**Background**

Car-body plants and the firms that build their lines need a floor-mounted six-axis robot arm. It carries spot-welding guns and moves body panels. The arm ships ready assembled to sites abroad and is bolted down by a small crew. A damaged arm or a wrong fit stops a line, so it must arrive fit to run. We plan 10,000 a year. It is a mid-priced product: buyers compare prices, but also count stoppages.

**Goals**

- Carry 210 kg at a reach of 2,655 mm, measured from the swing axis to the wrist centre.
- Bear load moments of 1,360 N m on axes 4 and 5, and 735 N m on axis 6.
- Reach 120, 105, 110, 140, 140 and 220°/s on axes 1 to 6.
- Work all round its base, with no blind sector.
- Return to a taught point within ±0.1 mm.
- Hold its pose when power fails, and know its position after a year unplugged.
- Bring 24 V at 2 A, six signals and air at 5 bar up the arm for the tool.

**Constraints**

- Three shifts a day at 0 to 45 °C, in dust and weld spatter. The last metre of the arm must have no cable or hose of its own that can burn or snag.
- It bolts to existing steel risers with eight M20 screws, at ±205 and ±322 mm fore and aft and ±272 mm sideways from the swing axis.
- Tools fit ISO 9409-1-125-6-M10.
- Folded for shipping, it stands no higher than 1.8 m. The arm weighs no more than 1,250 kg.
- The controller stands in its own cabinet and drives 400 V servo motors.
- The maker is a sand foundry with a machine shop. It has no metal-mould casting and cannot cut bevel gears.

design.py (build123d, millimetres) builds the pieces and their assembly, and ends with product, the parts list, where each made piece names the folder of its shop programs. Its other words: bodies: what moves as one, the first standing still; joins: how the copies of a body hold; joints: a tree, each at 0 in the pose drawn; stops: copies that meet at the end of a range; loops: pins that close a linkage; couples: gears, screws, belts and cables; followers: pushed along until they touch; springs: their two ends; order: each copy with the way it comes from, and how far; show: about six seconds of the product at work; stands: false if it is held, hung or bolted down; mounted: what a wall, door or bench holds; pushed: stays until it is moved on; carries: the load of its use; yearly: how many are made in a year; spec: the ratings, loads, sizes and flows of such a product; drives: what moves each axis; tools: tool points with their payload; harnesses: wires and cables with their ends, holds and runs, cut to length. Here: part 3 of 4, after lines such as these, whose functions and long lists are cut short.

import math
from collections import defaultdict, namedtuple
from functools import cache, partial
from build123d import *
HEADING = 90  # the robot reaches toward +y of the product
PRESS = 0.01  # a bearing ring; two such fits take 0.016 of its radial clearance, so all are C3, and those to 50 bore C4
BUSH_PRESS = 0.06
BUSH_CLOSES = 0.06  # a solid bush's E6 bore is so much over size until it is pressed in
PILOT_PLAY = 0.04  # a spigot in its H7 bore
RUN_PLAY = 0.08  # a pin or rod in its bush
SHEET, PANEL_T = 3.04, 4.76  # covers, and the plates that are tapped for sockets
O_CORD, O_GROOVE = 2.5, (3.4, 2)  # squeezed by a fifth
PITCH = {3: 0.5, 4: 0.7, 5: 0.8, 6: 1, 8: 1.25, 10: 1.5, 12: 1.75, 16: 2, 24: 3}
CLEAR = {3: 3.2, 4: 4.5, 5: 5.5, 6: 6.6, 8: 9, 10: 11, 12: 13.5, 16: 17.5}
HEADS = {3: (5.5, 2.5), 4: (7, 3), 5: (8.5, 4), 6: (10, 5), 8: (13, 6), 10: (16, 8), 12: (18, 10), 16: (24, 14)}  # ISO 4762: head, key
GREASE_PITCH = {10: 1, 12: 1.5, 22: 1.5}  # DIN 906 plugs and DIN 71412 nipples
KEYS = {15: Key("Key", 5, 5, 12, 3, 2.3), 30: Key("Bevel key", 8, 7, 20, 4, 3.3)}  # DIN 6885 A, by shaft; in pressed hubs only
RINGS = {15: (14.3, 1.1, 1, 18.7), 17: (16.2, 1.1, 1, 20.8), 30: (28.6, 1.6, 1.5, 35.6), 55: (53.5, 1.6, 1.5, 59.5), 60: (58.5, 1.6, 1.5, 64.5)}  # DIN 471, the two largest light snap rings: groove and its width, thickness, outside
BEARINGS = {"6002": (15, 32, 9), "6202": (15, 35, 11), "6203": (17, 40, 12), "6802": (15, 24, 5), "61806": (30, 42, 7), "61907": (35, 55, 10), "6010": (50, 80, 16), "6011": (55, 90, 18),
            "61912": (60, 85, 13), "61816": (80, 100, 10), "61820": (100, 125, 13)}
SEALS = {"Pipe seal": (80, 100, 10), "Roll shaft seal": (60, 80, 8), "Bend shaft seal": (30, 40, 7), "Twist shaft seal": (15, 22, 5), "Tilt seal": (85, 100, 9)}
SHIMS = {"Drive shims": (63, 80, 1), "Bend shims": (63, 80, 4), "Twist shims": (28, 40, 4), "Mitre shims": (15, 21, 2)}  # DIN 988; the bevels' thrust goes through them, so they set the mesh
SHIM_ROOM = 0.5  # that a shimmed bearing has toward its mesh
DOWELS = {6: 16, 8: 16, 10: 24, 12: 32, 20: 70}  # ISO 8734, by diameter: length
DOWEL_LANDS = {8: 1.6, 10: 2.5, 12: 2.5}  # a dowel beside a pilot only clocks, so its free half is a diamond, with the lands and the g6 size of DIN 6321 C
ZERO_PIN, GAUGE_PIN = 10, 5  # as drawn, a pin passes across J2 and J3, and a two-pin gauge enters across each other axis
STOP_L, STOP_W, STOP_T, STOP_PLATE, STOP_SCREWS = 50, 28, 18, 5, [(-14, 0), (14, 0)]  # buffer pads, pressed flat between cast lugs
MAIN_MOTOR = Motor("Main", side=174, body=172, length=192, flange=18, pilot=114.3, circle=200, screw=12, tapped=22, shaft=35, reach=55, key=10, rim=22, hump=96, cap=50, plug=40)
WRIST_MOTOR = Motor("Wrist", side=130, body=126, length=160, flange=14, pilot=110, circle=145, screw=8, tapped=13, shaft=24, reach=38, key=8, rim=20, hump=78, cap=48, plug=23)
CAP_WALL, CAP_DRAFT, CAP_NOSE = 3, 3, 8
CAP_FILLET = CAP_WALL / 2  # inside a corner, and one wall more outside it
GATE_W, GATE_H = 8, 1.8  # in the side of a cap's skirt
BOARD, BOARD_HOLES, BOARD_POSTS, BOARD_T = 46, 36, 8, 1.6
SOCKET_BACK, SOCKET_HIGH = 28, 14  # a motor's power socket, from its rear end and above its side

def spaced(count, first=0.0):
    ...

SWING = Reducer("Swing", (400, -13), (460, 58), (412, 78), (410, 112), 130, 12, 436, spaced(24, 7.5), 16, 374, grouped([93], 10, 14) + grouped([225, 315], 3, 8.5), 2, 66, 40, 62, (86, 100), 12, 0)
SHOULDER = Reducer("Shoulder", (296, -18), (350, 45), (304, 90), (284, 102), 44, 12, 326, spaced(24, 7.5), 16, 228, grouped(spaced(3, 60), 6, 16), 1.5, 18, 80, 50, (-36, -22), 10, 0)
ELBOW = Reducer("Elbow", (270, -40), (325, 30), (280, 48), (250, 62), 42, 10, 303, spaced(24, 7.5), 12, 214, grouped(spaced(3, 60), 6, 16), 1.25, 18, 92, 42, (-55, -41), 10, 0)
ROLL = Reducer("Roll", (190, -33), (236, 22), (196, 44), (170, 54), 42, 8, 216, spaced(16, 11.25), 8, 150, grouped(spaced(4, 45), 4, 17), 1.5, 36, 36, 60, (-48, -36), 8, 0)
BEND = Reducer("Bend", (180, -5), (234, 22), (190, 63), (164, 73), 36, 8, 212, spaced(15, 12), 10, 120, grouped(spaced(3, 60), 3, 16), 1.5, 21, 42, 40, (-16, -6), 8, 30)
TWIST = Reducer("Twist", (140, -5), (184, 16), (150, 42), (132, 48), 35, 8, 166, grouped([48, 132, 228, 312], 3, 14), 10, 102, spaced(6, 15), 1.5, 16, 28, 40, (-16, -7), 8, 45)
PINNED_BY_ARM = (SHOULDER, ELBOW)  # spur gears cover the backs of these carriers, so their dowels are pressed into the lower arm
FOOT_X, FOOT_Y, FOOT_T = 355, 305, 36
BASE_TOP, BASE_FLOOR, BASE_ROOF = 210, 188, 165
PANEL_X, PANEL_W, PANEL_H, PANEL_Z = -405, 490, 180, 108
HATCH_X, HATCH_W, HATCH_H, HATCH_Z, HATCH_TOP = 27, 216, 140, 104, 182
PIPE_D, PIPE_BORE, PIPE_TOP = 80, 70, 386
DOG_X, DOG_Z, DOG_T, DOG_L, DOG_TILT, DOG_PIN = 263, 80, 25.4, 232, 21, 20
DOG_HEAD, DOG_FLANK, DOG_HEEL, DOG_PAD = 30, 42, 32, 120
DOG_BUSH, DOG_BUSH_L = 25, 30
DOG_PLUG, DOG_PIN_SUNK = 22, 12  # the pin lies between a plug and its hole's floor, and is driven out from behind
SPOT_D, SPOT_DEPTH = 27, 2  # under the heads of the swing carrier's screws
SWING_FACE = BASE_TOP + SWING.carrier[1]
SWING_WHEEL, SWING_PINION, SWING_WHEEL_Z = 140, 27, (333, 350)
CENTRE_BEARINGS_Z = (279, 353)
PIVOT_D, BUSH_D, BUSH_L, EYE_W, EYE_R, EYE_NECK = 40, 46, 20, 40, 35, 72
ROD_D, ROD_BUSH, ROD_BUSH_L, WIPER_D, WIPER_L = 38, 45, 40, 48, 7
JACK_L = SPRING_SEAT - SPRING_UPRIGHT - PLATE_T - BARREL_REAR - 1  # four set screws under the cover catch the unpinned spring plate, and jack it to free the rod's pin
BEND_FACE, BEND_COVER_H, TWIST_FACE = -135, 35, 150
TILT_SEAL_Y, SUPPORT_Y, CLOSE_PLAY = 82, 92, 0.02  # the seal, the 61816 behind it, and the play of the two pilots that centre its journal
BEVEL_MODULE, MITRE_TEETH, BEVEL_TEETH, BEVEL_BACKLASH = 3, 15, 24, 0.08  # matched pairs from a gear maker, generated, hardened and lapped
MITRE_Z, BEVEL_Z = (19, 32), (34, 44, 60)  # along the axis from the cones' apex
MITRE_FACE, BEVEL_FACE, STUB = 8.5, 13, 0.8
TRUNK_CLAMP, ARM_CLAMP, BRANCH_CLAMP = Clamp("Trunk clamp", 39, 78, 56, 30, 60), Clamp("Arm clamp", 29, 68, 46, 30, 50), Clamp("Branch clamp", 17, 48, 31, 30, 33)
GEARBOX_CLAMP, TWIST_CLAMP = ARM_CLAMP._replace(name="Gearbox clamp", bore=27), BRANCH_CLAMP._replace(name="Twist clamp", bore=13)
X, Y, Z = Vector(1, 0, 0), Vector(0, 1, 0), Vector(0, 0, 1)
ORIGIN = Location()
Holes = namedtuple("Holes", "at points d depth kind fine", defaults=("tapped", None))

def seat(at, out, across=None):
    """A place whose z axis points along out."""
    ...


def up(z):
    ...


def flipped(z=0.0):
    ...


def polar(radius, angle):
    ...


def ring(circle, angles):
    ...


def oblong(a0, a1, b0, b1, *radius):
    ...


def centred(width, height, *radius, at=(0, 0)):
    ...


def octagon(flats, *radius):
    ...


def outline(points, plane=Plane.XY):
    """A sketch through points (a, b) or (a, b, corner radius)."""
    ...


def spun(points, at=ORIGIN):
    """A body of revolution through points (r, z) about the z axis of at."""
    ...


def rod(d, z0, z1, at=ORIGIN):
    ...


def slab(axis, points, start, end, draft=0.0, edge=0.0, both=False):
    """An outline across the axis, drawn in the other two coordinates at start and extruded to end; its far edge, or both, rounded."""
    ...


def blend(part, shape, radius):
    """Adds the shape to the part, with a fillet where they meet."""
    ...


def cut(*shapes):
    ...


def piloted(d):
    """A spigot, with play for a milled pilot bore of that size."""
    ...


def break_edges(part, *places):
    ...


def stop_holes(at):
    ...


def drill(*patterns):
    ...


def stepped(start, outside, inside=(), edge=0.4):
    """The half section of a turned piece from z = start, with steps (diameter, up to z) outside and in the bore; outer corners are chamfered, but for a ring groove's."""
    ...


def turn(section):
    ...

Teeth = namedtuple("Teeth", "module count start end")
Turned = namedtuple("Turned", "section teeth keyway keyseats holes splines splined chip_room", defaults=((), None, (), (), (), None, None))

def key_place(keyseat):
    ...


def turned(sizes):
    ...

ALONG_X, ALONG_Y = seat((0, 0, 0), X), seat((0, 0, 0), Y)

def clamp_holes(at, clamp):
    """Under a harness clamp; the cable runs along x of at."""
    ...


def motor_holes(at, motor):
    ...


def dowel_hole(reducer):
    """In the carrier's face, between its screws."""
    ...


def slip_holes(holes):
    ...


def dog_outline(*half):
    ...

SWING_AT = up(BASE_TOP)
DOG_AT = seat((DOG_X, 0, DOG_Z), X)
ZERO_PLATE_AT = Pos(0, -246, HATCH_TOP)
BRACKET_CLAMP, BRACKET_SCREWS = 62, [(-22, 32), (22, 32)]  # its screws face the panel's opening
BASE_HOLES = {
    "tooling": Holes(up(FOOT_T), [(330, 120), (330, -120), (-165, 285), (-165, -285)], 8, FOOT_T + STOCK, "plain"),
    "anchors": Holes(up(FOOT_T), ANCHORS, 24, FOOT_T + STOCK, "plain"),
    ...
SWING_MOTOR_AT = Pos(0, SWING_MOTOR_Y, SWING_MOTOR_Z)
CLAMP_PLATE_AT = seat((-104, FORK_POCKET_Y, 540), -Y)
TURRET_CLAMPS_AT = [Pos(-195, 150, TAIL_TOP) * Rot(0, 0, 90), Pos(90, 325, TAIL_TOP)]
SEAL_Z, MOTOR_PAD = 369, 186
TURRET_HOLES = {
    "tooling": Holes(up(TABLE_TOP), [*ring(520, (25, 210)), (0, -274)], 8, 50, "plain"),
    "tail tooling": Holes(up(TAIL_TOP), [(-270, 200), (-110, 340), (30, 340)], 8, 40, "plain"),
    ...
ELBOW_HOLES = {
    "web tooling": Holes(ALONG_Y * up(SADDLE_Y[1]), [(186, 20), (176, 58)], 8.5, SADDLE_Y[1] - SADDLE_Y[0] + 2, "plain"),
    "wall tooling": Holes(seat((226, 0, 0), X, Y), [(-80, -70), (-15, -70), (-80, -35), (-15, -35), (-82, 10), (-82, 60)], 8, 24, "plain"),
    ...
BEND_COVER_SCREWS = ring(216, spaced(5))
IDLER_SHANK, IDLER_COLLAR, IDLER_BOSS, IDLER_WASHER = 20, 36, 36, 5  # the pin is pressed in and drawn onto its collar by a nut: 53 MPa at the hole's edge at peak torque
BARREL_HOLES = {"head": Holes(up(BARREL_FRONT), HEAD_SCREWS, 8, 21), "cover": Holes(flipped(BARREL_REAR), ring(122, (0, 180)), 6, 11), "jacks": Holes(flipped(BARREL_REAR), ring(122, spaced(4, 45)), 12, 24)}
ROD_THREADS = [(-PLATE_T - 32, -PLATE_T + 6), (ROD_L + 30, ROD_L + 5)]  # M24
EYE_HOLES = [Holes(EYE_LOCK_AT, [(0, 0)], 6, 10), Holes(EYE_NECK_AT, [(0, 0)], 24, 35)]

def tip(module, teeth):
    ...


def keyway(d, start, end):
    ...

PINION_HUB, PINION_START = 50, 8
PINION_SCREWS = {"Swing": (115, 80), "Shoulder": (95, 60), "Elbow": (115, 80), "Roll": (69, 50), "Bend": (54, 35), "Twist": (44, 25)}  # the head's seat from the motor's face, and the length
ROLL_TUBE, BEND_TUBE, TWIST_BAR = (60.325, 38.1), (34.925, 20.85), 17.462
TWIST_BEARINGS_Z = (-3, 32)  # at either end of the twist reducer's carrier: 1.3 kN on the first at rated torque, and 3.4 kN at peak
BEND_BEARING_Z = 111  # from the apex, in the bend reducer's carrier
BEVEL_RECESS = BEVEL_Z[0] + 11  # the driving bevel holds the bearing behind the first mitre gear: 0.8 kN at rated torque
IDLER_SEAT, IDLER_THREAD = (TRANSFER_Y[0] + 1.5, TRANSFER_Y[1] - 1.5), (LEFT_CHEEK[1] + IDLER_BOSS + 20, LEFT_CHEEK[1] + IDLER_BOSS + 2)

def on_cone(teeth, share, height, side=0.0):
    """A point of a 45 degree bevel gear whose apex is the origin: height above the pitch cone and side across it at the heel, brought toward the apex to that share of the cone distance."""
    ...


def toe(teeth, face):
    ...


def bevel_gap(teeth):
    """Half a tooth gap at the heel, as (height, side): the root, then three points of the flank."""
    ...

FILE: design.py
def bevel_blank(teeth, face, d, dish, back, hub, end, recess=0):
    small, large = (on_cone(teeth, share, STUB * BEVEL_MODULE) for share in (toe(teeth, face), 1))
    r = (d - PRESS / 2) / 2  # a light press, as the key carries the torque; it swells the hub by 0.008 at most
    mouth, start = (recess / 2, BEVEL_RECESS) if recess else (r, dish)
    seat_step = [(r, start + 0.5), (r + 0.5, start), (mouth, start)] * bool(recess)
    points = [(small.X, small.Z), (large.X, large.Z), (large.X + large.Z - back, back), (hub / 2, back), (hub / 2, end - 0.5), (hub / 2 - 0.5, end), (r + 0.5, end), (r, end - 0.5),
              *seat_step, (mouth, dish + 0.5), (mouth + 0.5, dish), (small.X + small.Z - dish - 0.5, dish), (small.X - 0.5, small.Z)]
    return Turned([(round(a, 4), round(b, 4)) for a, b in points], keyway=keyway(d, start, end))


BEVELS = {
    "Mitre gear": (MITRE_TEETH, MITRE_FACE, bevel_blank(MITRE_TEETH, MITRE_FACE, 15, MITRE_Z[0], 29, 23, MITRE_Z[1])),
    "Bevel gear": (BEVEL_TEETH, BEVEL_FACE, bevel_blank(BEVEL_TEETH, BEVEL_FACE, 30, *BEVEL_Z[:2], 50 + PRESS, BEVEL_Z[2], 35 - PRESS)),
}


def bevel_gear(teeth, face, blank):
    """With a gap on +x."""
    root, *flank = bevel_gap(teeth)

    def gap(share):
        left, right = ([on_cone(teeth, share, height, s * side) for height, side in flank] for s in (-1, 1))
        return Wire([Edge.make_three_point_arc(*left[::-1]), Edge.make_three_point_arc(left[0], on_cone(teeth, share, *root), right[0]), Edge.make_three_point_arc(*right), Edge.make_line(right[2], left[2])])

    cutter = Solid.make_loft([gap(toe(teeth, face) - 0.015), gap(1.015)], ruled=True)
    with BuildPart() as gear:
        add(turned(blank))
        with PolarLocations(0, teeth):
            add(cutter, mode=Mode.SUBTRACT)
    return gear.part


# ---------------------------------------------------------------- sheet pieces
Socket = namedtuple("Socket", "length screws window")  # heavy-duty bulkhead housings, sizes 10B and 6B
LARGE_SOCKET, SMALL_SOCKET, SOCKET_W, SOCKET_T, SOCKET_TAIL = Socket(93, 83, 62), Socket(80, 70, 49), 43, 4, 12
SOCKET_FLOOR, INSERT_FACE = 10, 23
# The main motors' socket is Han-Modular: the hinged frame of size 10B takes three single modules, and each motor has a Han CD module with 3 + 4 contacts
MODULES, MODULE_W, MODULE_L, MODULE_FRAME_T, FRAME_EARTH, CAVITY_DEPTH = 3, 14.65, 34.2, 7, (7, 12), 10
Contacts = namedtuple("Contacts", "amps mm2 pin cavity points")  # of one kind, in one module
POWER_CONTACTS, BRAKE_CONTACTS = Contacts(40, 6, 4, 7.5, [(0, -11), (0, 0), (0, 11)]), Contacts(10, 2.5, 1.6, 3.2, centred(9.6, 11))
PANEL_SOCKETS = {"encoders": (LARGE_SOCKET, Pos(-176, 18) * Rot(0, 0, 90)), "main motors": (LARGE_SOCKET, Pos(-108, -16) * Rot(0, 0, 90)),
                 "tool signals": (SMALL_SOCKET, Pos(76, 18)), "tool power": (SMALL_SOCKET, Pos(166, 18)), "wrist motors": (LARGE_SOCKET, Pos(160, -50))}  # 68 apart, for hoods 58 wide over their levers
BATTERY_AT, BATTERY, BATTERY_SCREWS, BATTERY_DEPTH = Pos(-24, 2), 76, centred(86, 60), 62
PANEL_AIR, PANEL_EARTH, PANEL_VENT, PANEL_GLAND = (192, 59), [(40, 58), (150, 58)], (-176, -48), (66, -42)
EARTH_BAR, EARTH_PITCH = (124, 12, 10), 10  # behind the panel, with a screw terminal for each of eight wires

TOOL_SOCKETS, TOOL_AIR = {"tool signals": Pos(-126, 0) * Rot(0, 0, 90), "tool power": Pos(-58, 0) * Rot(0, 0, 90)}, (-15, -92)  # for hoods 58 wide over their levers
Flat = namedtuple("Flat", "outline holes windows thickness", defaults=((), SHEET))  # holes: (diameter, points)


def at_points(at, points):
    return [tuple((at * Pos(p[0], p[1])).position)[:2] + tuple(p[2:]) for p in points]


def socket_screws(sockets):
    return [p for socket, at in sockets for p in at_points(at, centred(socket.screws, 32))]


def socket_windows(sockets):
    return [at_points(at, centred(socket.window, 35, 2)) for socket, at in sockets]


TOOL_PLATE_SOCKETS = [(SMALL_SOCKET, at) for at in TOOL_SOCKETS.values()]
FLATS = {
    "Connector panel": Flat(centred(PANEL_W, PANEL_H, 6), [(CLEAR[6], BASE_HOLES["panel"].points)], socket_windows(PANEL_SOCKETS.values()) + [at_points(BATTERY_AT, centred(BATTERY + 1, BATTERY + 1, 6))], PANEL_T),
    "Side cover": Flat(centred(HATCH_W, HATCH_H, 6), [(CLEAR[6], BASE_HOLES["hatch"].points)]),
    "Balancer cover": Flat(142, [(CLEAR[6], BARREL_HOLES["cover"].points)]),
    "Clamp plate": Flat(oblong(-86, 40, -28, 28, 6), [(CLEAR[6], TURRET_HOLES["clamp plate"].points + [(s * TRUNK_CLAMP.screws / 2, 0) for s in (-1, 1)])]),
    "Tool plate": Flat([(-154, -46, 6), (-62, -46), (-62, -74), (-30, -112), (28, -112, 6), (28, 46, 6), (-154, 46, 6)], [(CLEAR[6], ELBOW_HOLES["tool plate"].points)], socket_windows(TOOL_PLATE_SOCKETS), PANEL_T),
}
FLAT_HOLES = {
    "Connector panel": [Holes(up(PANEL_T), socket_screws(PANEL_SOCKETS.values()) + at_points(BATTERY_AT, BATTERY_SCREWS), 4, 7), Holes(up(PANEL_T), PANEL_EARTH, 6, 8), Holes(up(PANEL_T), [PANEL_AIR, PANEL_VENT, PANEL_GLAND], 12.5, 6, "plain")],
    "Tool plate": [Holes(up(PANEL_T), socket_screws(TOOL_PLATE_SOCKETS), 4, 7), Holes(up(PANEL_T), [TOOL_AIR], 12.5, 6, "plain")],
}
FLAT_RIMS = {"Connector panel": [flipped(), up(PANEL_T)]}  # too long for the tumbler


def flat_piece(name):
    flat = FLATS[name]
    with BuildPart() as plate:
        with BuildSketch():
            if isinstance(flat.outline, list):
                add(outline(flat.outline))
            else:
                Circle(flat.outline / 2)
            for d, points in flat.holes:
                with Locations(*points):
                    Circle(d / 2, mode=Mode.SUBTRACT)
            for window in flat.windows:
                add(outline(window), mode=Mode.SUBTRACT)
        extrude(amount=flat.thickness)
        if name in FLAT_HOLES:
            drill(*FLAT_HOLES[name])
        break_edges(plate, *FLAT_RIMS.get(name, []))
    return plate.part


make_connector_panel = partial(flat_piece, "Connector panel")
make_side_cover = partial(flat_piece, "Side cover")
make_balancer_cover = partial(flat_piece, "Balancer cover")
make_clamp_plate = partial(flat_piece, "Clamp plate")
make_tool_plate = partial(flat_piece, "Tool plate")

# Bent plates: the foot lies toward -y, the leg stands at y = 0; holes as (diameter, points).
Angle = namedtuple("Angle", "width foot height foot_holes leg_holes")
ANGLE_BEND = 4
ANGLES = {
    "Zero plate": Angle(48, 36, 128, (CLEAR[6], BASE_HOLES["zero plate"].points), (GAUGE_PIN + 0.1, [(0, 118)])),
    "Clamp bracket": Angle(80, BRACKET_CLAMP + 17, 46, (CLEAR[6], [(s * TRUNK_CLAMP.screws / 2, -BRACKET_CLAMP) for s in (-1, 1)]), (CLEAR[6], BRACKET_SCREWS)),
}


def bent_plate(angle):
    with BuildPart() as plate:
        add(slab("X", [(-angle.foot, 0), (0, 0, ANGLE_BEND + SHEET), (0, angle.height), (-SHEET, angle.height), (-SHEET, SHEET, ANGLE_BEND), (-angle.foot, SHEET)], -angle.width / 2, angle.width / 2))
        drill(*(Holes(at, points, d, SHEET, "plain") for at, (d, points) in ((up(SHEET), angle.foot_holes), (seat((0, -SHEET, 0), -Y), angle.leg_holes))))
    return plate.part


make_zero_plate, make_clamp_bracket = (partial(bent_plate, angle) for angle in ANGLES.values())
# The head is undercut, so that it stands square to the table's lug when the dog lies on its pad.
DOG_OUTLINE = dog_outline((-DOG_HEEL, -16), (-12, -DOG_HEEL), (DOG_PAD - 30, -DOG_FLANK), (DOG_PAD + 30, -DOG_FLANK), (DOG_L - 30, 11 - DOG_HEAD), (DOG_L - 2, -DOG_HEAD), (DOG_L, 4 - DOG_HEAD))
DOG_PADS_AT = [seat((DOG_PAD, s * DOG_FLANK, DOG_T / 2), Y * s) for s in (-1, 1)]
DOG_HOLES = [Holes(up(DOG_T), [(0, 0)], DOG_BUSH, DOG_T + 2, "reamed"), *(stop_holes(at) for at in DOG_PADS_AT)]


def make_swing_dog():
    with BuildPart() as dog:
        add(slab("Z", DOG_OUTLINE, 0, DOG_T))
        drill(*DOG_HOLES)
    return dog.part


# ---------------------------------------------------------------- encoder caps and board
def cap_screws(motor):
    return ring(motor.body - 29, spaced(4, 45))


def cap_socket(motor):
    """On the nose of the cap's hump."""
    rise = (motor.cap - motor.rim) / 2 - 2
    return seat((motor.hump / 2 + CAP_NOSE - rise * math.tan(math.radians(CAP_DRAFT)), 0, motor.rim + rise), Vector(math.cos(math.radians(CAP_DRAFT)), 0, math.sin(math.radians(CAP_DRAFT))), Y)


def cap_body(motor, wall):
    flats, shoulder = motor.body - 2 * wall, motor.rim - 8 - 0.4 * wall
    r = motor.hump / 2 - wall + (wall + 1) * math.tan(math.radians(CAP_DRAFT))
    side, corner = r * math.tan(math.pi / 8), 6 - wall
    hump = [(r + CAP_NOSE, -side), (r + CAP_NOSE, side), (side + CAP_NOSE, r), (-side, r), (-r, side), (-r, -side), (-side, -r), (side + CAP_NOSE, -r)]
    with BuildPart() as body:
        loft([outline(octagon(flats - less, 8 - wall), Plane.XY.offset(z)) for z, less in ((0, 0), (shoulder, 1.4), (motor.rim - wall, 17.4 - 1.2 * wall))], ruled=True)
        fillet(body.edges().filter_by(Plane.XY).filter_by_position(Axis.Z, 1, motor.rim + 1), CAP_FILLET + CAP_WALL - wall)
        blend(body, slab("Z", [(*p, corner) for p in hump], motor.rim - wall - 1, motor.cap - wall - 1, CAP_DRAFT, max(3.8 - wall, CAP_FILLET)), CAP_FILLET + wall)
    return body.part


def cap_room(motor):
    with BuildPart() as room:
        add(cap_body(motor, CAP_WALL))
        roof = motor.rim - CAP_WALL + 0.1
        cut(*[spun([(0, 0), (4.4, 0), (4.75, roof, CAP_FILLET), (7, roof), (7, motor.rim), (0, motor.rim)], Pos(*p)) for p in cap_screws(motor)])
        add([spun([(0, 0), (CLEAR[4] / 2 + 0.25, 0), (CLEAR[4] / 2, motor.rim), (0, motor.rim)], Pos(*p)) for p in cap_screws(motor)])
    return room.part


def cap_rib(motor):
    """A gusset between the hump and the cap's shoulder."""
    root, foot = motor.hump / 2 - CAP_WALL + 0.5, motor.hump / 2 + (motor.body - motor.hump) / 4
    with BuildPart() as rib:
        loft([outline(oblong(root, far, -half, half), Plane.XY.offset(z)) for far, half, z in ((foot, 1.1, motor.rim - 0.5), (root + 1, 0.6, motor.cap - 6))], ruled=True)
    return rib.part


def cap_outside(motor):
    with BuildPart() as cap:
        add(cap_body(motor, 0))
        add(slab("Z", centred(26, 52, 3), motor.cap - 2, motor.cap, CAP_DRAFT))  # the rating plate's pad
        add(slab("Z", centred(2, GATE_W + 2, at=(1 - motor.body / 2, 0)), 0, GATE_H + 1, 1))  # the land on which the gate is trimmed
        add([Rot(0, 0, a) * Pos(0, s * motor.hump / 7) * cap_rib(motor) for a in (90, 180, 270) for s in (-1, 1)])
    return cap.part


def encoder_cap(motor):
    with BuildPart() as cap:
        add(cap_outside(motor))
        cut(cap_room(motor))
        drill(Holes(cap_socket(motor), [(0, 0)], 12.5, CAP_WALL + 1, "plain"))
    return cap.part


make_main_cap, make_wrist_cap = partial(encoder_cap, MAIN_MOTOR), partial(encoder_cap, WRIST_MOTOR)
BOARD_SCREWS = centred(BOARD_HOLES, BOARD_HOLES)


def make_encoder_board():
    with BuildPart() as board:
        with BuildSketch():
            Rectangle(BOARD, BOARD)
            with Locations(*BOARD_SCREWS):
                Circle(CLEAR[3] / 2, mode=Mode.SUBTRACT)
        extrude(amount=BOARD_T)
    return board.part


# ---------------------------------------------------------------- bought parts
def hexagon(flats):
    return ring(flats / math.cos(math.pi / 6), spaced(6))


def bush(bore_d, d, z0, z1, edge=0.5):
    return spun(stepped(z0, [(d, z1)], [(bore_d, z1)], edge))


def cap_screw(d, length):
    head, key = HEADS[d]
    with BuildPart() as screw:
        turn(stepped(-length, [(d, 0), (head, d)], edge=0.06 * d))
        cut(slab("Z", hexagon(key), 0.45 * d, d))
    return screw.part


def set_screw(d, length):
    with BuildPart() as screw:
        turn(stepped(-length, [(d, 0)]))
        cut(slab("Z", hexagon(d / 2), -0.4 * d, 0))
    return screw.part


def nut(d, flats, height, collar=0):
    with BuildPart() as hexed:
        add([slab("Z", hexagon(flats), 0, height), rod(0.9 * flats, 0, height + collar)])
        cut(rod(d, 0, height + collar))
    return hexed.part


def grease_nipple():
    with BuildPart() as nipple:
        turn(stepped(-10, [(10, 3), (4.8, 6), (6.5, 10)], edge=0.6))
        add(slab("Z", hexagon(11), 0, 3))
    return nipple.part


def parallel_key(size):
    with BuildPart() as key:
        with BuildSketch():
            SlotOverall(size.length, size.width)
        extrude(amount=size.height)
    return key.part


def dowel_pin(d):
    """A diamond has its lands toward +y and -y."""
    with BuildPart() as pin:
        turn(stepped(-DOWELS[d], [(d + PRESS, 0)], edge=0.08 * d))
        if d in DOWEL_LANDS:
            land = DOWEL_LANDS[d] / 2
            waist = land + math.sqrt(d * d / 4 - land * land) * math.tan(math.radians(30))
            with BuildSketch():
                Circle(d)
                Polygon(*(polar(waist * (math.sqrt(3) if a % 180 else 1), a) for a in spaced(4)), align=None, mode=Mode.SUBTRACT)
            extrude(amount=-DOWELS[d] / 2, mode=Mode.SUBTRACT)
            cut(spun(oblong((d - PRESS) / 2, d, -DOWELS[d] / 2, 0)))
    return pin.part


def stop_pad():
    with BuildPart() as pad:
        add(slab("Z", centred(STOP_L, STOP_W, 3), 0, STOP_T, edge=2))
        cut(*[rod(11, STOP_PLATE, STOP_T, Pos(*p)) for p in STOP_SCREWS])
        drill(Holes(up(STOP_PLATE), STOP_SCREWS, CLEAR[6], STOP_PLATE, "plain"))
    return pad.part


def retaining_ring(groove, width, thick, outside):
    low, high = (width - thick) / 2, (width + thick) / 2
    with BuildPart() as circlip:
        add([rod(outside, low, high), slab("Z", oblong(-outside / 2 - 1.8, 0, -4.5, 4.5, 1.5), low, high)])
        cut(rod(groove, 0, width), slab("Z", oblong(-outside, 0, -0.8, 0.8), 0, width), *[rod(1.7, 0, width, Pos(-outside / 2, y)) for y in (-2.6, 2.6)])
    return circlip.part


def bearing_ring(size, outer):
    d, outside, width = BEARINGS[size]
    r, far, edge = d / 2, outside / 2, 0.4 if width < 8 else 0.6
    gap = r + 0.32 * (far - r)
    race = [(gap, 0), (gap, 0.3 * width), (gap - 0.1 * (far - r), width / 2), (gap, 0.7 * width), (gap, width)]
    if outer:
        return spun([(x + 0.02, z) for x, z in race[1:4]] + [(gap + 0.02, width - 0.3), (far - 0.25 * (far - r), width - 0.3), (far - 0.25 * (far - r), width), (far - edge, width), (far, width - edge), (far, edge), (far - edge, 0),
                                                             (far - 0.25 * (far - r), 0), (far - 0.25 * (far - r), 0.3), (gap + 0.02, 0.3)])
    return spun(race + [(r + edge, width), (r, width - edge), (r, edge), (r + edge, 0)])


def o_ring(inside):
    return Solid.make_torus((inside + O_CORD) / 2, O_CORD / 2)


def o_groove(inside, z):
    middle = (inside + O_CORD) / 2
    return spun(oblong(middle - O_GROOVE[0] / 2, middle + O_GROOVE[0] / 2, z, z + O_GROOVE[1]))


def motor_rear_holes(motor):
    return [Holes(flipped(-motor.length), cap_screws(motor), 4, 12), Holes(flipped(-motor.length - BOARD_POSTS), BOARD_SCREWS, 3, 8)]


def power_socket(motor):
    return seat((motor.body / 2 + SOCKET_HIGH, 0, SOCKET_BACK - motor.length), X)


def motor_case(motor):
    rear, room = -motor.length, motor.body - 16
    with BuildPart() as case:
        add(slab("Z", centred(motor.side, motor.side, 0.09 * motor.side), -motor.flange, 0))
        for z0, z1, less in ((rear, rear + 52, 0), (rear + 52, -motor.flange - 26, 3), (-motor.flange - 26, -motor.flange, 0)):
            add(slab("Z", octagon(motor.body - less, 6), z0, z1))
        add(spun(stepped(0, [(motor.pilot - PILOT_PLAY, 5)])))
        add(power_socket(motor) * slab("Z", centred(motor.plug + 12, motor.plug + 12, 4), -SOCKET_HIGH, -SOCKET_HIGH + 4))
        add(rod(motor.plug, -SOCKET_HIGH, 0, power_socket(motor)))
        add([rod(6, rear - BOARD_POSTS, rear, Pos(*p)) for p in BOARD_SCREWS])
        cut(spun(stepped(rear, [(20, rear + 2), (52, rear + 17), (room, -22), (2 * motor.shaft + 10, -2), (motor.shaft + 6, 5)], edge=0.2)), o_groove(motor.pilot + 3, -O_GROOVE[1]))
        drill(Holes(ORIGIN, ring(motor.circle, spaced(4, 45)), CLEAR[motor.screw], motor.flange, "plain"), *motor_rear_holes(motor))
    return case.part


def motor_rotor(motor):
    rear, r = -motor.length, motor.shaft / 2
    with BuildPart() as rotor:
        # encoder magnet, rear journal, brake disc, magnets, front journal, keyed shaft
        turn(stepped(rear - 5, [(8, rear + 2), (25, rear + 42), (0.55 * motor.body, rear + 46), (30, rear + 66), (0.5 * motor.body, -34), (motor.shaft + 5, PINION_START), (motor.shaft + (PRESS if motor is WRIST_MOTOR else -PRESS), motor.reach)]))
        add(slab("Z", oblong(r - 3, r + 3, -motor.key / 2, motor.key / 2), PINION_START + 3, motor.reach - 8))
        drill(Holes(up(motor.reach), [(0, 0)], 8, 23))
    return rotor.part


def motor_stator(motor):
    rear, r, inside = -motor.length, motor.body / 2 - 8, motor.body / 4 + 0.8
    return spun([(inside + 3, rear + 55, 4), (r - 6, rear + 55, 4), (r - 6, rear + 66), (r, rear + 66), (r, -34), (r - 6, -34), (r - 6, -23, 4), (inside + 3, -23, 4), (inside + 3, -34), (inside, -34), (inside, rear + 66), (inside + 3, rear + 66)])


def motor_brake(motor):
    rear = -motor.length
    return spun(stepped(rear + 17, [(0.72 * motor.body, rear + 52)], [(34, rear + 41.8), (0.55 * motor.body + 2, rear + 46.2), (34, rear + 52)]))


def waist(reducer):
    return min(reducer.carrier[0], reducer.spigot[0] - 24)


def crank_points(reducer):
    return ring(reducer.module * (reducer.sun + reducer.crank), spaced(3))


def crank_d(reducer):
    return round(reducer.flange[0] / 9) if reducer is not SWING else 36


def pin_ring(reducer):
    """From and to, and the diameter: where the cycloid discs run in the case."""
    middle, length = (reducer.spigot[1] + reducer.body[1]) / 2, reducer.body[1] - reducer.spigot[1]
    return middle - length / 7, middle + length / 7, waist(reducer) - 8


def reducer_case(reducer):
    (_, rear), (_, thick), (_, front) = reducer.spigot, reducer.flange, reducer.body
    z0, z1, pins = pin_ring(reducer)
    inside = waist(reducer) + 0.1
    with BuildPart() as case:
        turn(stepped(rear, [(piloted(reducer.spigot[0]), 0), reducer.flange, (piloted(reducer.body[0]), front)], [(inside, z0 + 0.05), (pins + 0.1, z1 - 0.05), (inside, front - 7), (waist(reducer) + 18, front)], 1))
        cut(o_groove(reducer.spigot[0] + 3, 0))
        points = ring(reducer.case_circle, reducer.case_angles)
        drill(Holes(up(thick), points, CLEAR[reducer.case_screw], thick, "plain"))
        if reducer is BEND:
            cut(*[rod(14, 0, BEND_SINK, Pos(*p)) for p in points])
            drill(BEND_COVER_THREADS)
    return case.part


BEND_SINK, BEND_COVER_THREADS = 9, Holes(flipped(), BEND_COVER_SCREWS, 6, 13)


def carrier_holes(reducer):
    face, points = up(reducer.carrier[1]), ring(reducer.out_circle, reducer.out_angles)
    if reducer is BEND:
        return Holes(face, points, CLEAR[reducer.out_screw], reducer.carrier[1] - reducer.spigot[1], "plain")
    return Holes(face, points, reducer.out_screw, 1.6 * reducer.out_screw + 1)


def carrier_ring(reducer):
    """The bore of the O-ring in the carrier's face: inside its screws, or round them where they stand in the grease."""
    return round(reducer.out_circle + (2.45 if reducer is BEND else -1.76) * reducer.out_screw - O_CORD)


def reducer_carrier(reducer):
    rear, face = reducer.spigot[1], reducer.carrier[1]
    z0, z1, pins = pin_ring(reducer)
    if reducer is SWING:
        inside = [(reducer.bore, 20), (118, CENTRE_BEARINGS_Z[0] - BASE_TOP), (125 - PRESS, reducer.gears[0] - 2), (330, face)]
    elif reducer is TWIST:
        inside = [(reducer.bore, TWIST_BEARINGS_Z[0] - SHIM_ROOM), (40 - PRESS, face)]
    elif reducer is BEND:
        seat_end = -BEND_FACE - BEND_BEARING_Z
        inside = [(reducer.bore, seat_end - 11), (55 - PRESS, seat_end + 1), (57, face - 2), (carrier_ring(reducer) - 6, face)]
    else:
        inside = [(reducer.bore, face - 2), (carrier_ring(reducer) - 6, face)]
    with BuildPart() as carrier:
        turn(stepped(rear, [(waist(reducer), z0), (pins, z1), (waist(reducer), reducer.body[1] + 1), (reducer.carrier[0] - CLOSE_PLAY if reducer is BEND else piloted(reducer.carrier[0]), face)], inside, 0.8))
        crank_end = {"Swing": reducer.gears[0], "Shoulder": face, "Elbow": face}.get(reducer.name, face - 7)
        cut(*[rod(crank_d(reducer) + 0.1, rear, crank_end, Pos(*p)) for p in crank_points(reducer)], o_groove(carrier_ring(reducer), face - O_GROOVE[1]))
        drill(carrier_holes(reducer), slip_holes(dowel_hole(reducer)) if reducer in PINNED_BY_ARM else dowel_hole(reducer))
    return carrier.part


def reducer_crank(reducer):
    """A crankshaft with its spur gear and retaining ring."""
    (z0, z1), d, wheel = reducer.gears, crank_d(reducer), tip(reducer.module, reducer.crank)
    if reducer is SWING:
        section = stepped(reducer.spigot[1] + 4, [(d, z0), (wheel, z1), (0.9 * d, z1 + 1.5), (0.75 * d, z1 + 4)], edge=0.3)
    else:
        section = stepped(z0 - 4, [(0.75 * d, z0 - 1.5), (0.9 * d, z0), (wheel, z1), (d, reducer.carrier[1] - 8)], edge=0.3)
    return turned(Turned(section, (Teeth(reducer.module, reducer.crank, z0, z1),)))


def lip_seal(bore_d, d, width):
    r, far, wall = bore_d / 2, d / 2, min((d - bore_d) / 9, 2)
    return spun([(r, 0), (r + 0.75 * wall, 0), (r + 1.5 * wall, width - wall), (far - wall, width - wall), (far - wall, 0), (far, 0), (far, width), (r + 0.75 * wall, width), (r, 1)])


def eyebolt():
    with BuildPart() as bolt:
        turn(stepped(-27, [(16, 0), (35, 8)], edge=1))
        add(Solid.make_torus(24.5, 7, Plane((0, 0, 32), z_dir=X)))
    return bolt.part


def clamp_half(clamp):
    with BuildPart() as block:
        add(slab("X", centred(clamp.width, clamp.height, 2, at=(0, clamp.height / 2)), -clamp.length / 2, clamp.length / 2))
        r, half = clamp.bore / 2, clamp.length / 2
        cut(spun([(0, -half), (r + 2, -half), (r, 4 - half), (r, half - 4), (r + 2, half), (0, half)], up(clamp.height / 2) * ALONG_X))
        drill(Holes(up(clamp.height), clamp_holes(ORIGIN, clamp).points, CLEAR[6], clamp.height, "plain"))
        split(bisect_by=Plane.XY.offset(clamp.height / 2), keep=Keep.BOTTOM)
    return block.part


def bulkhead_housing(socket):
    with BuildPart() as housing:
        add(slab("Z", centred(socket.length, SOCKET_W, 4), 0, SOCKET_T))
        add(slab("Z", centred(socket.window + 11, SOCKET_W - 1, 6), SOCKET_T, 27))
        add([rod(7, -24, 24, seat((s * (socket.window / 2 - 8), 0, 16), Y)) for s in (-1, 1)])
        cut(slab("Z", centred(socket.window + 4, SOCKET_W - 8, 4), SOCKET_FLOOR, 27))
        drill(Holes(up(SOCKET_T), centred(socket.screws, 32), CLEAR[4], SOCKET_T, "plain"))
    return housing.part


def bulkhead_socket(socket):
    with BuildPart() as unit:
        add(bulkhead_housing(socket))
        add(slab("Z", centred(socket.window - 3, 32, 3), -SOCKET_TAIL, 0))
        add(slab("Z", centred(socket.window - 8, 24, 2), SOCKET_FLOOR, INSERT_FACE))
    return unit.part


def modular_socket():
    """The frame has the leading earth contact and its terminal at one end; the modules' pins are crimped on, and snap in from behind."""
    modules = [Pos((k - (MODULES - 1) / 2) * MODULE_W, 0) for k in range(MODULES)]
    with BuildPart() as unit:
        add(bulkhead_housing(LARGE_SOCKET))
        add(slab("Z", centred(LARGE_SOCKET.window + 4, SOCKET_W - 8, 4), SOCKET_FLOOR, SOCKET_FLOOR + MODULE_FRAME_T))
        add(slab("Z", centred(*FRAME_EARTH, at=((MODULES * MODULE_W + FRAME_EARTH[0]) / 2, 0)), -SOCKET_TAIL, INSERT_FACE))
        add([at * slab("Z", centred(MODULE_W, MODULE_L, 1), -SOCKET_TAIL, INSERT_FACE) for at in modules])
        for contacts in (POWER_CONTACTS, BRAKE_CONTACTS):
            places = [at * Pos(*p, INSERT_FACE) for at in modules for p in contacts.points]
            cut(*[rod(contacts.cavity, -CAVITY_DEPTH, 0, at) for at in places])
            add([rod(contacts.pin, -CAVITY_DEPTH, -1, at) for at in places])
    return unit.part


def earth_bar():
    """Its terminals' screws are left out"""
    length, width, height = EARTH_BAR
    middle = sum(x for x, _ in PANEL_EARTH) / 2
    with BuildPart() as bar:
        add(slab("Z", centred(length, width), 0, height))
        drill(Holes(up(height), [(x - middle, 0) for x, _ in PANEL_EARTH], CLEAR[6], height, "plain"), Holes(up(height), [((k - 3.5) * EARTH_PITCH, 0) for k in range(8)], 4.5, 7, "plain"))
    return bar.part


CELLS = centred(35, 35)


def battery_box():
    with BuildPart() as box:
        add(slab("Z", centred(BATTERY, BATTERY, 6), -BATTERY_DEPTH, 0))
        add(slab("Z", centred(96, 84, 5), 0, 3))
        cut(*[rod(34.6, 3 - 61.5, 3, Pos(*p)) for p in CELLS])  # IEC R20
        drill(Holes(up(3), BATTERY_SCREWS, CLEAR[4], 3, "plain"))
    return box.part


def battery_lid():
    with BuildPart() as lid:
        add(slab("Z", centred(96, 84, 5), 3, 6))
        add(slab("Z", centred(BATTERY, 82, 6), 6, 16, 3, 3))
        drill(Holes(up(6), BATTERY_SCREWS, CLEAR[4], 3, "plain"))
    return lid.part


def panel_fitting(collar, nose, height, way=0):
    """With an M12 x 1 neck that goes through a wall, to a nut."""
    return spun(stepped(-9, [(12, 0), (collar, 3), (nose, height)], [(way, height)]))


# ---------------------------------------------------------------- pieces
IRON, ALLOY, GEAR_STEEL, SHAFT_STEEL, C45, PLATE = "ductile iron", "aluminium A356", "case-hardening steel 16MnCr5", "alloy steel 42CrMo4", "steel C45", "mild steel S235"
YELLOW, GREY, RED, BLACK, BRIGHT = "#f2cf0c paint", "#4b4e54 paint", "#c4202c plastic", "blackened steel", "steel"
MADE = [
    (IRON, GREY, ["Base"]),
    (IRON, YELLOW, ["Turret", "Lower arm", "Elbow housing", "Forearm", "Wrist body", "Balancer case", "Balancer head"]),
    (ALLOY, YELLOW, ["Tilt housing", "Bend cover", "Gear cover"]),
    (GEAR_STEEL, BRIGHT, ["Centre gear", "Swing pinion", "Shoulder pinion", "Elbow pinion", "Roll pinion", "Bend pinion", "Twist pinion", "Roll wheel", "Bend wheel", "Twist wheel", "Bend sun", "Twist sun", "Transfer gear", "Idler gear"]),
    (SHAFT_STEEL, BRIGHT, ["Roll shaft", "Bend shaft", "Twist shaft", "Bend stub", "Twist stub", "Spline sleeve", "Cross shaft", "Balancer rod"]),
    (SHAFT_STEEL, BLACK, ["Rod eye", "Trunnion pin", "Rod pin"]),
    (C45, BRIGHT, ["Cartridge", "Idler pin", "Spring plate", "Cable pipe", "Bearing spacer"]),
    (C45, BLACK, ["Tool flange"]),
    ("spring steel", BLACK, ["Inner spring", "Middle spring", "Outer spring"]),
    (PLATE, GREY, ["Connector panel", "Side cover", "Tool plate"]),
    (PLATE, YELLOW, ["Balancer cover", "Clamp plate"]),
    (PLATE, "zinc steel", ["Zero plate", "Clamp bracket"]),
    ("structural steel S355", BLACK, ["Swing dog"]),
    ("PC-ABS", RED, ["Main cap", "Wrist cap"]),
    ("FR4", "green", ["Encoder board"]),
]
PIECES = {name: {"folder": name.lower().replace(" ", "_"), "material": material, "finish": finish} for material, finish, names in MADE for name in names}
SHAPES = {name: globals()["make_" + piece["folder"]] for name, piece in PIECES.items()}


def thread(male, d, z0, z1, pitch=None, at=ORIGIN):
    return {"male": male, "d": d, "pitch": pitch or PITCH[d], "from": list((at * up(z0)).position), "to": list((at * up(z1)).position)}


def tapped(*patterns):
    return [thread(False, holes.d, 0, -holes.depth, holes.fine, holes.at * Pos(*p)) for holes in patterns if holes.kind == "tapped" for p in holes.points]


def buy(name, what, shape, finish, material="steel", **more):
    PIECES[name], SHAPES[name] = {"bought": what, "finish": finish, "material": material, **more}, shape
    return name


PIECES["Balancer rod"]["threads"] = [thread(True, 24, *span) for span in ROD_THREADS]
PIECES["Idler pin"]["threads"] = [thread(True, 12, *IDLER_THREAD)]
PIECES["Rod eye"]["threads"] = tapped(*EYE_HOLES)

# Both windings give 1.5 N m an ampere, and so 363 V of back-EMF at 4000 rpm. Full torque at full speed, 12.6 and 5 kW, is for the seconds that a move lasts.
for motor, what, grams in ((MAIN_MOTOR, "AC servo motor 400 V, 30 N m at 20 A and 5 kW without end, 4000 rpm at most, with 90 V brake", 27000),
                           (WRIST_MOTOR, "AC servo motor 400 V, 12 N m at 8 A and 2.5 kW without end, 4000 rpm at most, with 90 V brake", 11000)):
    buy(f"{motor.name} motor", what, partial(motor_case, motor), "black paint", "aluminium", grams=0.24 * grams, threads=tapped(*motor_rear_holes(motor)))
    buy(f"{motor.name} stator", what, partial(motor_stator, motor), "copper", grams=0.4 * grams)
    buy(f"{motor.name} brake", what, partial(motor_brake, motor), "zinc steel", grams=0.11 * grams)
    buy(f"{motor.name} front race", what, partial(bush, motor.shaft + 5.04, 2 * motor.shaft + 10, -22, -2), BRIGHT, grams=0.02 * grams)
    buy(f"{motor.name} rear race", what, partial(bush, 25.04, 52, 2 - motor.length, 17 - motor.length), BRIGHT, grams=130)
    buy(f"{motor.name} rotor", what, partial(motor_rotor, motor), BRIGHT, grams=0.22 * grams, threads=[thread(False, 8, motor.reach, motor.reach - 23)])

# The whole ratios are 195, 223, 216, 152.5, 144 and 107.6: at 85 % efficiency the motors give 4970, 5690, 5500, 1560, 1470 and 1100 N m, and stay under 4000 rpm.
# The reducers' rated and peak torque in N m, and grams, estimated from units of these sizes
RATINGS = {"Swing": (4900, 12250, 98000), "Shoulder": (5600, 14000, 62000), "Elbow": (4900, 9800, 44000), "Roll": (1400, 3400, 18000), "Bend": (1400, 3400, 15000), "Twist": (780, 1960, 7400)}
# In the wrist the motor sets the peak: 21 N m at 14 A, through the whole ratio at 85 %
MOTOR_PEAKS = {"Roll": 2720, "Bend": 2570, "Twist": 1920}
for reducer in (SWING, SHOULDER, ELBOW, ROLL, BEND, TWIST):
    rated, _, grams = RATINGS[reducer.name]
    what = f"cycloidal reducer {reducer.flange[0]} mm, {rated} N m, with main bearings"
    buy(f"{reducer.name} reducer", what, partial(reducer_case, reducer), BLACK, grams=0.31 * grams, threads=tapped(BEND_COVER_THREADS) if reducer is BEND else [])
    buy(f"{reducer.name} carrier", what, partial(reducer_carrier, reducer), BLACK if reducer in (SWING, TWIST) else BRIGHT, grams=0.6 * grams, threads=tapped(carrier_holes(reducer)))
    buy(f"{reducer.name} crank", what, partial(reducer_crank, reducer), BRIGHT, grams=1300 if reducer is SWING else 0.03 * grams)
    buy(f"{reducer.name} lip seal", what, partial(lip_seal, waist(reducer), waist(reducer) + 18, 7), "#6b3a2e rubber", "rubber FKM", grams=60)

for name, sizes in SEALS.items():
    buy(name, "radial shaft seal {} x {} x {}".format(*sizes), partial(lip_seal, *sizes), "black rubber", "rubber NBR", grams=round(sizes[1] ** 2 / 220))
for name, (inside, outside, thick) in SHIMS.items():
    buy(name, f"pack of shim rings DIN 988 {inside} x {outside}, picked at assembly", partial(bush, inside + 0.1, outside - 0.1, 0, thick, 0.1), BRIGHT)
for name, sizes in BEVELS.items():
    buy(name, f"mitre gear m{BEVEL_MODULE}, {sizes[0]} teeth, 60 HRC, finish-bored, of a pair lapped to {BEVEL_BACKLASH} backlash", partial(bevel_gear, *sizes), BRIGHT)
buy("End cap", "rubber-covered sealing cap 80 x 7", lambda: spun(stepped(-7, [(80, 0)], [(76, -2), (0, 0)])), "black rubber", "rubber NBR", grams=50)
for size in KEYS.values():
    buy(size.name, f"parallel key DIN 6885 A {size.width} x {size.height} x {size.length}", partial(parallel_key, size), BRIGHT)
for d, length in DOWELS.items():
    buy(f"Dowel {d}", f"hardened {'diamond locating pin' if d in DOWEL_LANDS else 'dowel pin ISO 8734'} {d} m6 x {length}", partial(dowel_pin, d), BRIGHT)
for d, sizes in RINGS.items():
    buy(f"Retaining ring {d}", f"retaining ring {'DIN 471' if d < 55 else 'SW'} {d} x {sizes[2]}", partial(retaining_ring, *sizes), BLACK, "spring steel", flexible=True)
buy("Set screw", "ISO4026 M6x10", partial(set_screw, 6, 10), BLACK)
buy("Jack screw", f"ISO4026 M12x{JACK_L}", partial(set_screw, 12, JACK_L), BLACK)
buy("Nut M12", "ISO7040 M12", partial(nut, 12, 18, 10.8, 3.6), "zinc steel")
buy("Washer 12", "thick hardened washer DIN 6340 13", partial(bush, 13, 35, 0, IDLER_WASHER, 0.3), BLACK)
buy("Rod nut", "ISO7040 M24", partial(nut, 24, 36, 21.5, 7.2), BLACK)
buy("Nut M6", "ISO7040 M6", partial(nut, 6, 10, 5.2, 1.8), "zinc steel")
buy("Panel nut", "lock nut M12 x 1", partial(nut, 12, 15, 3), "nickel", "brass", threads=[thread(False, 12, 0, 3, 1)])
buy("Guide bush", "bronze bush with grease grooves 38 E6 x 45 x 40", partial(bush, ROD_D + BUSH_CLOSES, ROD_BUSH + BUSH_PRESS, 0, ROD_BUSH_L), "bronze", "bronze")
buy("Rod wiper", f"metal-cased rod wiper seal {ROD_D} x {WIPER_D} x {WIPER_L}", partial(lip_seal, ROD_D - RUN_PLAY, WIPER_D, WIPER_L), "black rubber", "rubber NBR", grams=15)
buy("Eye bush", "bronze bush 40 E6 x 46 x 40", partial(bush, PIVOT_D + BUSH_CLOSES, BUSH_D + BUSH_PRESS, 0, EYE_W), "bronze", "bronze")
buy("Trunnion bush", "bronze bush 40 E6 x 46 x 20", partial(bush, PIVOT_D + BUSH_CLOSES, BUSH_D + BUSH_PRESS, -BUSH_L, 0), "bronze", "bronze")
buy("Dog bush", f"oil-filled sintered bronze bush {DOG_PIN} x {DOG_BUSH} x {DOG_BUSH_L}", partial(bush, DOG_PIN + RUN_PLAY, DOG_BUSH + BUSH_PRESS, -DOG_BUSH_L / 2, DOG_BUSH_L / 2), "bronze", "bronze")
buy("Steady bush", "oil-filled sintered bronze bush 11/16 x 13/16 x 1 inch", partial(bush, TWIST_BAR + RUN_PLAY, 20.64, 0, 25.4, 0.4), "bronze", "bronze")
buy("Grease nipple", "grease nipple DIN 71412 A M10 x 1", grease_nipple, "zinc steel", threads=[thread(True, 10, 0, -10, GREASE_PITCH[10])])
buy("Eyebolt", "eyebolt DIN 580 M16", eyebolt, "zinc steel", threads=[thread(True, 16, 0, -27)])

buy("Stop", f"buffer pad {STOP_L} x {STOP_W} x {STOP_T}, hard urethane on a steel plate", stop_pad, "black paint", grams=70)
buy("Large socket", "heavy-duty bulkhead socket, size 10B, with crimp insert Han 18 EE (16 A, 500 V) or Han 42 DD (10 A, 250 V)", partial(bulkhead_socket, LARGE_SOCKET), "aluminium", "aluminium", grams=190)
buy("Modular socket", "heavy-duty bulkhead socket, size 10B, with Han-Modular hinged frame (earth to 10 mm2) and three Han CD crimp modules, each 3 x 40 A (6 mm2) + 4 x 10 A, 830 V", modular_socket, "aluminium", "aluminium", grams=260)
buy("Small socket", "heavy-duty bulkhead socket, size 6B, 250 V", partial(bulkhead_socket, SMALL_SOCKET), "aluminium", "aluminium", grams=150)
buy("Earth bar", "brass earth bar, 8 screw terminals to 10 mm2", earth_bar, "brass", "brass")
buy("Battery box", "panel battery holder for four D cells, 6 V, with 0.5 A fuse", battery_box, "black plastic", "ABS", grams=130)
buy("Battery lid", "lid of the panel holder", battery_lid, "black plastic", "ABS", grams=40)
buy("Cell", "alkaline D cell LR20 1.5 V", lambda: spun(stepped(0, [(33.5, 60), (9, 61.5)])), "zinc steel", grams=140)
for name, what, sizes, finish in (("Encoder socket", "M12 panel socket, 5 pins", (18, 12, 13), "nickel"), ("Air fitting", "bulkhead push-in fitting for 6 mm hose", (22, 18, 20, 6), "nickel"),
                                  ("Vent", "breather vent M12", (34, 28, 22), "aluminium"), ("Blanking cap", "blanking cap M12", (46, 40, 44), "black plastic")):
    buy(name, what, partial(panel_fitting, *sizes), finish, "brass", grams=25, threads=[thread(True, 12, 0, -9, 1)])
for clamp in (TRUNK_CLAMP, ARM_CLAMP, GEARBOX_CLAMP, BRANCH_CLAMP, TWIST_CLAMP):
    buy(clamp.name, f"half of a cable block clamp, {clamp.bore} mm", partial(clamp_half, clamp), "black plastic", "PA6")


# ---------------------------------------------------------------- putting it together
# Each function below places its copies, and gives its steps of the order.
# Thread-locker on every screw, and liquid gasket under the gear cover, the encoder caps and the plugs, are not drawn
WORLD = Rot(0, 0, HEADING)
AXES = ("J1", "J2", "J3", "J4", "J5", "J6")
PLACES, BODIES = defaultdict(list), defaultdict(list)
JOINS, JOINTS, COUPLES, LOOPS, CLOSING, MOTORS, FITTED = [], [], [], [], [], {}, {}


def spot(at, *point):
    return [round(v, 4) for v in (WORLD * at * Pos(*(point or (0, 0, 0)))).position]


def way(at, along=Z):
    return [round(v, 6) for v in (WORLD * at * Pos(along)).position - (WORLD * at).position]


def place(piece, body, at):
    PLACES[piece].append(WORLD * at)
    BODIES[body].append(f"{piece}-{len(PLACES[piece])}")
    return BODIES[body][-1]


def put(copies, at=None, travel=0, along=Z):
    """A step: the copies come from along that axis of at."""
    step = {"put": [copies] if isinstance(copies, str) else list(copies)}
    return step if at is None else step | {"from": way(at, along), "travel": travel}


def fit(piece, body, at, travel=0, along=Z):
    return put(place(piece, body, at), at if travel else None, travel, along)


def aside(name, steps, at, travel, along=Z):
    return [{"group": name, "steps": steps}, put("@" + name, at, travel, along)]


def last(piece):
    return f"{piece}-{len(PLACES[piece])}"


def press(a, b):
    """Keys and rubber-covered seals are sold oversize for their seats, and drawn at the nominal size"""
    JOINS.append([a, b, "press"])


def hinge(name, on, at, moves=None, **more):
    JOINTS.append({"name": name, "type": "hinge", "on": on, "moves": moves or name, "at": spot(at), "axis": way(at), **more})


def main_axis(name, on, at, moves, low, high, **pose):
    """While it runs, the other motors hold their axes."""
    hinge(name, on, at, moves, range=[low, high], after={other: pose.get(other, 0) for other in AXES if other != name})


def loop(first, second, at):
    LOOPS.append({"between": [first, second], "at": spot(at), "axis": way(at)})


def couple(follows, drive, ratio, between, **more):
    COUPLES.append({"follows": follows, "drive": drive, "ratio": ratio, "between": between, **more})


def meshing(teeth, angle, toward, other):
    """The turn of a gear that meshes with one turned by angle, seen from which it lies toward that direction."""
    return toward + 180 + 180 / other + (toward - angle) * teeth / other


def screws(body, holes, length, grip=0.0, d=None):
    """Class 12.9 socket screws in a pattern, their heads grip above it."""
    d = d or holes.d
    name = buy(f"Screw M{d}x{length}", f"ISO4762 M{d}x{length}", partial(cap_screw, d, length), BLACK)
    return put([place(name, body, holes.at * Pos(*p, grip)) for p in holes.points], holes.at, length + 2)


def from_the_sides(step, further=0):
    """Screws that face a wider part of the arm are brought in front of their holes from left and right."""
    def on_left(copy):
        piece, number = copy.rsplit("-", 1)
        return (WORLD.inverse() * PLACES[piece][int(number) - 1]).position.Y > 1

    return [{"put": [copy for copy in step["put"] if on_left(copy) == left], "path": [[v * (step["travel"] + further) for v in step["from"]], way(ORIGIN, Y * (400 if left else -400))]} for left in (True, False)]


def plugs(body, holes, kind="Grease", proud=1):
    length = 8 if holes.d == 10 else 10
    name = buy(f"{kind} plug M{holes.d}", f"screw plug DIN 906 M{holes.d} x {holes.fine}", partial(set_screw, holes.d, length), BLACK, threads=[thread(True, holes.d, 0, -length, holes.fine)])
    return put([place(name, body, holes.at * Pos(*p, proud)) for p in holes.points], holes.at, 15)


def ball_bearing(size, at, shaft, housing, travel=40, along=Z, sliding=False):
    """shaft and housing: (body, copy). An outer ring whose load stands still may be a sliding fit."""
    grade = "C4" if BEARINGS[size][0] <= 50 or size == "61816" else "C3"
    what = "deep-groove ball bearing {} {}, {} x {} x {}".format(size, grade, *BEARINGS[size])
    rings = [place(buy(f"Bearing {size} {side}", what, partial(bearing_ring, size, side == "outer"), BRIGHT), body, at) for side, (body, _) in (("inner", shaft), ("outer", housing))]
    press(rings[0], shaft[1])
    if not sliding:
        press(rings[1], housing[1])
    return put(rings, at, travel, along)


def key(body, at, keyseat, shaft):
    size = KEYS[keyseat.d]
    step = fit(size.name, body, at * key_place(keyseat), size.height + 1)
    press(last(size.name), shaft)
    return step


def dowels(body, holes, holder, proud=None):
    """Pressed into the holder, as a rule by half their length; a diamond's lands stand square to the radius from its pilot."""
    length, diamond = DOWELS[holes.d], holes.d in DOWEL_LANDS
    pins = [place(f"Dowel {holes.d}", body, holes.at * Pos(x, y, length / 2 if proud is None else proud) * Rot(0, 0, math.degrees(math.atan2(y, x)) * diamond)) for x, y in holes.points]
    for pin in pins:
        press(pin, holder)
    return put(pins, holes.at, length + 5)


def clip_on(d, shaft, at, travel):
    """A retaining ring that snaps into the groove across a spline; shaft: (body, copy)."""
    step = fit(f"Retaining ring {d}", shaft[0], at, travel)
    JOINS.append([*step["put"], shaft[1], "snap"])
    return step


def shaft_seal(name, at, housing, travel=40):
    """On a shoulder at z = 0 of at, with its open side toward the grease; housing: (body, copy)."""
    step = fit(name, housing[0], at * flipped(SEALS[name][2]), travel, -Z)
    press(last(name), housing[1])
    return step


def stop_on(body, at):
    return [fit("Stop", body, at, 10), screws(body, stop_holes(at), 16, STOP_PLATE)]


def seal_ring(body, at, inside):
    """In a groove that begins at z = 0 of at."""
    name = buy(f"O-ring {inside:.0f}", f"O-ring {inside:g} x {O_CORD} NBR", partial(o_ring, inside), "black rubber", "rubber NBR")
    return fit(name, body, at * up(O_GROOVE[1] / 2), 20)


def carrier_face(body, at, reducer):
    """Its O-ring."""
    return [seal_ring(body, at * up(reducer.carrier[1] - O_GROOVE[1]), carrier_ring(reducer))]


def reducer_unit(reducer, at, case, carrier, joint):
    """The reducer's copies; its sun gear has a tooth on +x."""
    name = reducer.name
    copies = [place(f"{name} reducer", case, at), place(f"{name} carrier", carrier, at), place(f"{name} lip seal", case, at * up(reducer.body[1] - 7))]
    for k, (point, toward) in enumerate(zip(crank_points(reducer), spaced(3)), 1):
        crank = f"{name.lower()} crank {k}"
        copies.append(place(f"{name} crank", crank, at * Pos(*point) * Rot(0, 0, meshing(reducer.sun, 0, toward, reducer.crank))))
        hinge(crank, carrier, at * Pos(*point, reducer.flange[1]))
        couple(crank, joint, -reducer.pins, [copies[-1], copies[0] if reducer in (ELBOW, BEND) else copies[1]], unit=True)
    return copies


def pinned_unit(reducer, at, case, carrier, joint):
    """On the bench, with the back of its carrier on an anvil, the reducer gets the dowel that clocks the next link."""
    copies = reducer_unit(reducer, at, case, carrier, joint)
    return [put(copies), dowels(carrier, on(at, dowel_hole(reducer)), copies[1])]


def sun_ratio(reducer):
    """Turns of the sun against the carrier, for one of the carrier against the case."""
    return reducer.pins * reducer.crank / reducer.sun


def fitting(piece, body, at, wall):
    return [fit(piece, body, at, 15), fit("Panel nut", body, at * flipped(-wall), 8)]


def servo(axis, motor, body, face, sockets, turn_by):
    """A motor with pinion, encoder board and cap, on a machined face; its sockets and its rotor are turned about the shaft."""
    shaft = face * flipped()
    at, rotor_at, rotor = shaft * Rot(0, 0, sockets), shaft * Rot(0, 0, turn_by), f"{axis.lower()} rotor"
    rear = at * flipped(-motor.length)
    unit = [place(f"{motor.name} {part}", body, at) for part in ("motor", "stator", "brake", "front race", "rear race")] + [place(f"{motor.name} rotor", rotor, rotor_at)]
    hinge(rotor, body, shaft)
    steps = [put(unit), fit(f"{axis} pinion", rotor, rotor_at, 60)]
    head, length = PINION_SCREWS[axis]
    steps.append(screws(rotor, Holes(rotor_at * up(head), [(0, 0)], 8, length), length))
    if motor is WRIST_MOTOR:
        press(f"{axis} pinion-1", unit[-1])
    cap_holes, board_holes = (holes._replace(at=at * holes.at) for holes in motor_rear_holes(motor))
    steps += [fit("Encoder board", body, rear * up(BOARD_POSTS), 20), screws(body, board_holes, 8, BOARD_T)]
    steps += aside(f"{axis} cap", [fit(f"{motor.name} cap", body, rear), *fitting("Encoder socket", body, rear * cap_socket(motor), CAP_WALL)], rear, 45)
    steps.append(screws(body, cap_holes, 30, motor.rim))
    MOTORS[axis] = {"sizes": motor, "at": at, "case": unit[0], "rotor": unit[-1], "board": last("Encoder board"), "socket": last("Encoder socket"), "socket at": rear * cap_socket(motor)}
    return [seal_ring(body, face, motor.pilot + 3), *aside(f"{axis} servo", steps, face, 160), screws(body, motor_holes(face, motor), 35 if motor is MAIN_MOTOR else 25, motor.flange)]


def clamp_steps(name, clamp, body, at, on_plate=False):
    steps = [fit(clamp.name, body, at, 10), fit(clamp.name, body, at * flipped(clamp.height), 10, -Z), screws(body, clamp_holes(at, clamp), clamp.height + (14 if on_plate else 9), clamp.height)]
    FITTED[name] = (last(clamp.name), at * up(clamp.height / 2))
    if on_plate:
        steps.append(put([place("Nut M6", body, at * Pos(*p) * flipped(-SHEET)) for p in clamp_holes(at, clamp).points]) | {"path": [way(at, Z * -13), way(at, Y * 400)]})
    return steps


def harness_clamp(*where):
    """The lower half; the clamp is closed once the harness lies in it."""
    lower, *rest = clamp_steps(*where)
    CLOSING.extend(rest)
    return [lower]


def on(at, holes):
    return holes._replace(at=at * holes.at)


def socket_on(name, socket, body, at):
    piece = "Modular socket" if name == "main motors" else "Large socket" if socket is LARGE_SOCKET else "Small socket"
    steps = [fit(piece, body, at, 20), screws(body, Holes(at, centred(socket.screws, 32), 4, 3), 8, SOCKET_T)]
    FITTED[name] = (last(piece), at * flipped(-SOCKET_TAIL))
    return steps


def air_fitting(name, body, at):
    steps = fitting("Air fitting", body, at, PANEL_T)
    FITTED[name] = (last("Air fitting"), at * flipped(-9))
    return steps


def swing_stop():
    at = DOG_AT * Rot(0, 0, -DOG_TILT) * up(-DOG_T / 2)
    hinge("dog", "base", DOG_AT, range=[0, 2 * DOG_TILT])
    press("Dog bush-1", "Swing dog-1")
    dog = [fit("Swing dog", "dog", at), fit("Dog bush", "dog", DOG_AT, 35), *(step for pad in DOG_PADS_AT for step in stop_on("dog", at * pad))]
    return [*aside("dog", dog, ORIGIN, 170), dowels("base", BASE_HOLES["dog"], "Base-1", -DOG_PIN_SUNK), plugs("base", BASE_HOLES["dog plug"], "Pin", 10 - DOG_PIN_SUNK)]


def swing_joint():
    main_axis("J1", "base", SWING_AT, "turret", -185, 185)
    hinge("centre gear", "turret", up(SWING_FACE))
    steps = [{"group": "base", "steps": [fit("Base", "base", ORIGIN), plugs("base", BASE_HOLES["drain"])]}, put("@base"), *swing_stop()]
    steps += [put([place("Eyebolt", "base", Pos(*p, FOOT_T) * Rot(0, 0, 35)) for p in BASE_HOLES["eyebolts"].points], ORIGIN, 30)]
    steps += [seal_ring("base", up(BASE_FLOOR - O_GROOVE[1]), PIPE_D), fit("Cable pipe", "base", ORIGIN, 60), screws("base", BASE_HOLES["pipe"], 16, 8), seal_ring("base", SWING_AT, SWING.spigot[0] + 3)]
    steps += [*aside("swing reducer", pinned_unit(SWING, SWING_AT, "base", "turret", "J1"), ORIGIN, 220), screws("base", BASE_HOLES["reducer"], 80, SWING.flange[1])]
    steps += [fit("Zero plate", "base", ZERO_PLATE_AT, 20), screws("base", BASE_HOLES["zero plate"], 12, SHEET)]
    gear = ("centre gear", "Centre gear-1")
    steps += aside("centre gear", [fit("Centre gear", "centre gear", ORIGIN), ball_bearing("61820", up(CENTRE_BEARINGS_Z[0]), gear, ("turret", "Swing carrier-1"), along=-Z),
                                   ball_bearing("61820", up(CENTRE_BEARINGS_Z[1]), gear, ("turret", "Turret-1"), sliding=True)], ORIGIN, 130)
    couple("centre gear", "swing crank 1", -SWING.crank / SWING.sun, ["Centre gear-1", "Swing crank-1"])
    steps += [*carrier_face("turret", SWING_AT, SWING), fit("Turret", "turret", ORIGIN, 100), screws("turret", TURRET_HOLES["carrier"], 60, -SPOT_DEPTH, d=SWING.out_screw), fit("Pipe seal", "turret", up(SEAL_Z), 30), plugs("turret", TURRET_HOLES["grease"])]
    press("Pipe seal-1", "Turret-1")
    for name, at in zip(("tail", "side"), TURRET_CLAMPS_AT):
        steps += harness_clamp(name, ARM_CLAMP, "turret", at)
    couple("swing rotor", "centre gear", SWING_WHEEL / SWING_PINION, ["Swing pinion-1", "Centre gear-1"])
    steps += servo("Swing", MAIN_MOTOR, "turret", SWING_MOTOR_AT, 180, -meshing(SWING_WHEEL, 0, -90, SWING_PINION))
    steps += [fit("Clamp plate", "turret", CLAMP_PLATE_AT, 10), screws("turret", TURRET_HOLES["clamp plate"], 12, SHEET)]
    return steps + harness_clamp("riser", TRUNK_CLAMP, "turret", CLAMP_PLATE_AT * flipped() * Rot(0, 0, 90), True)
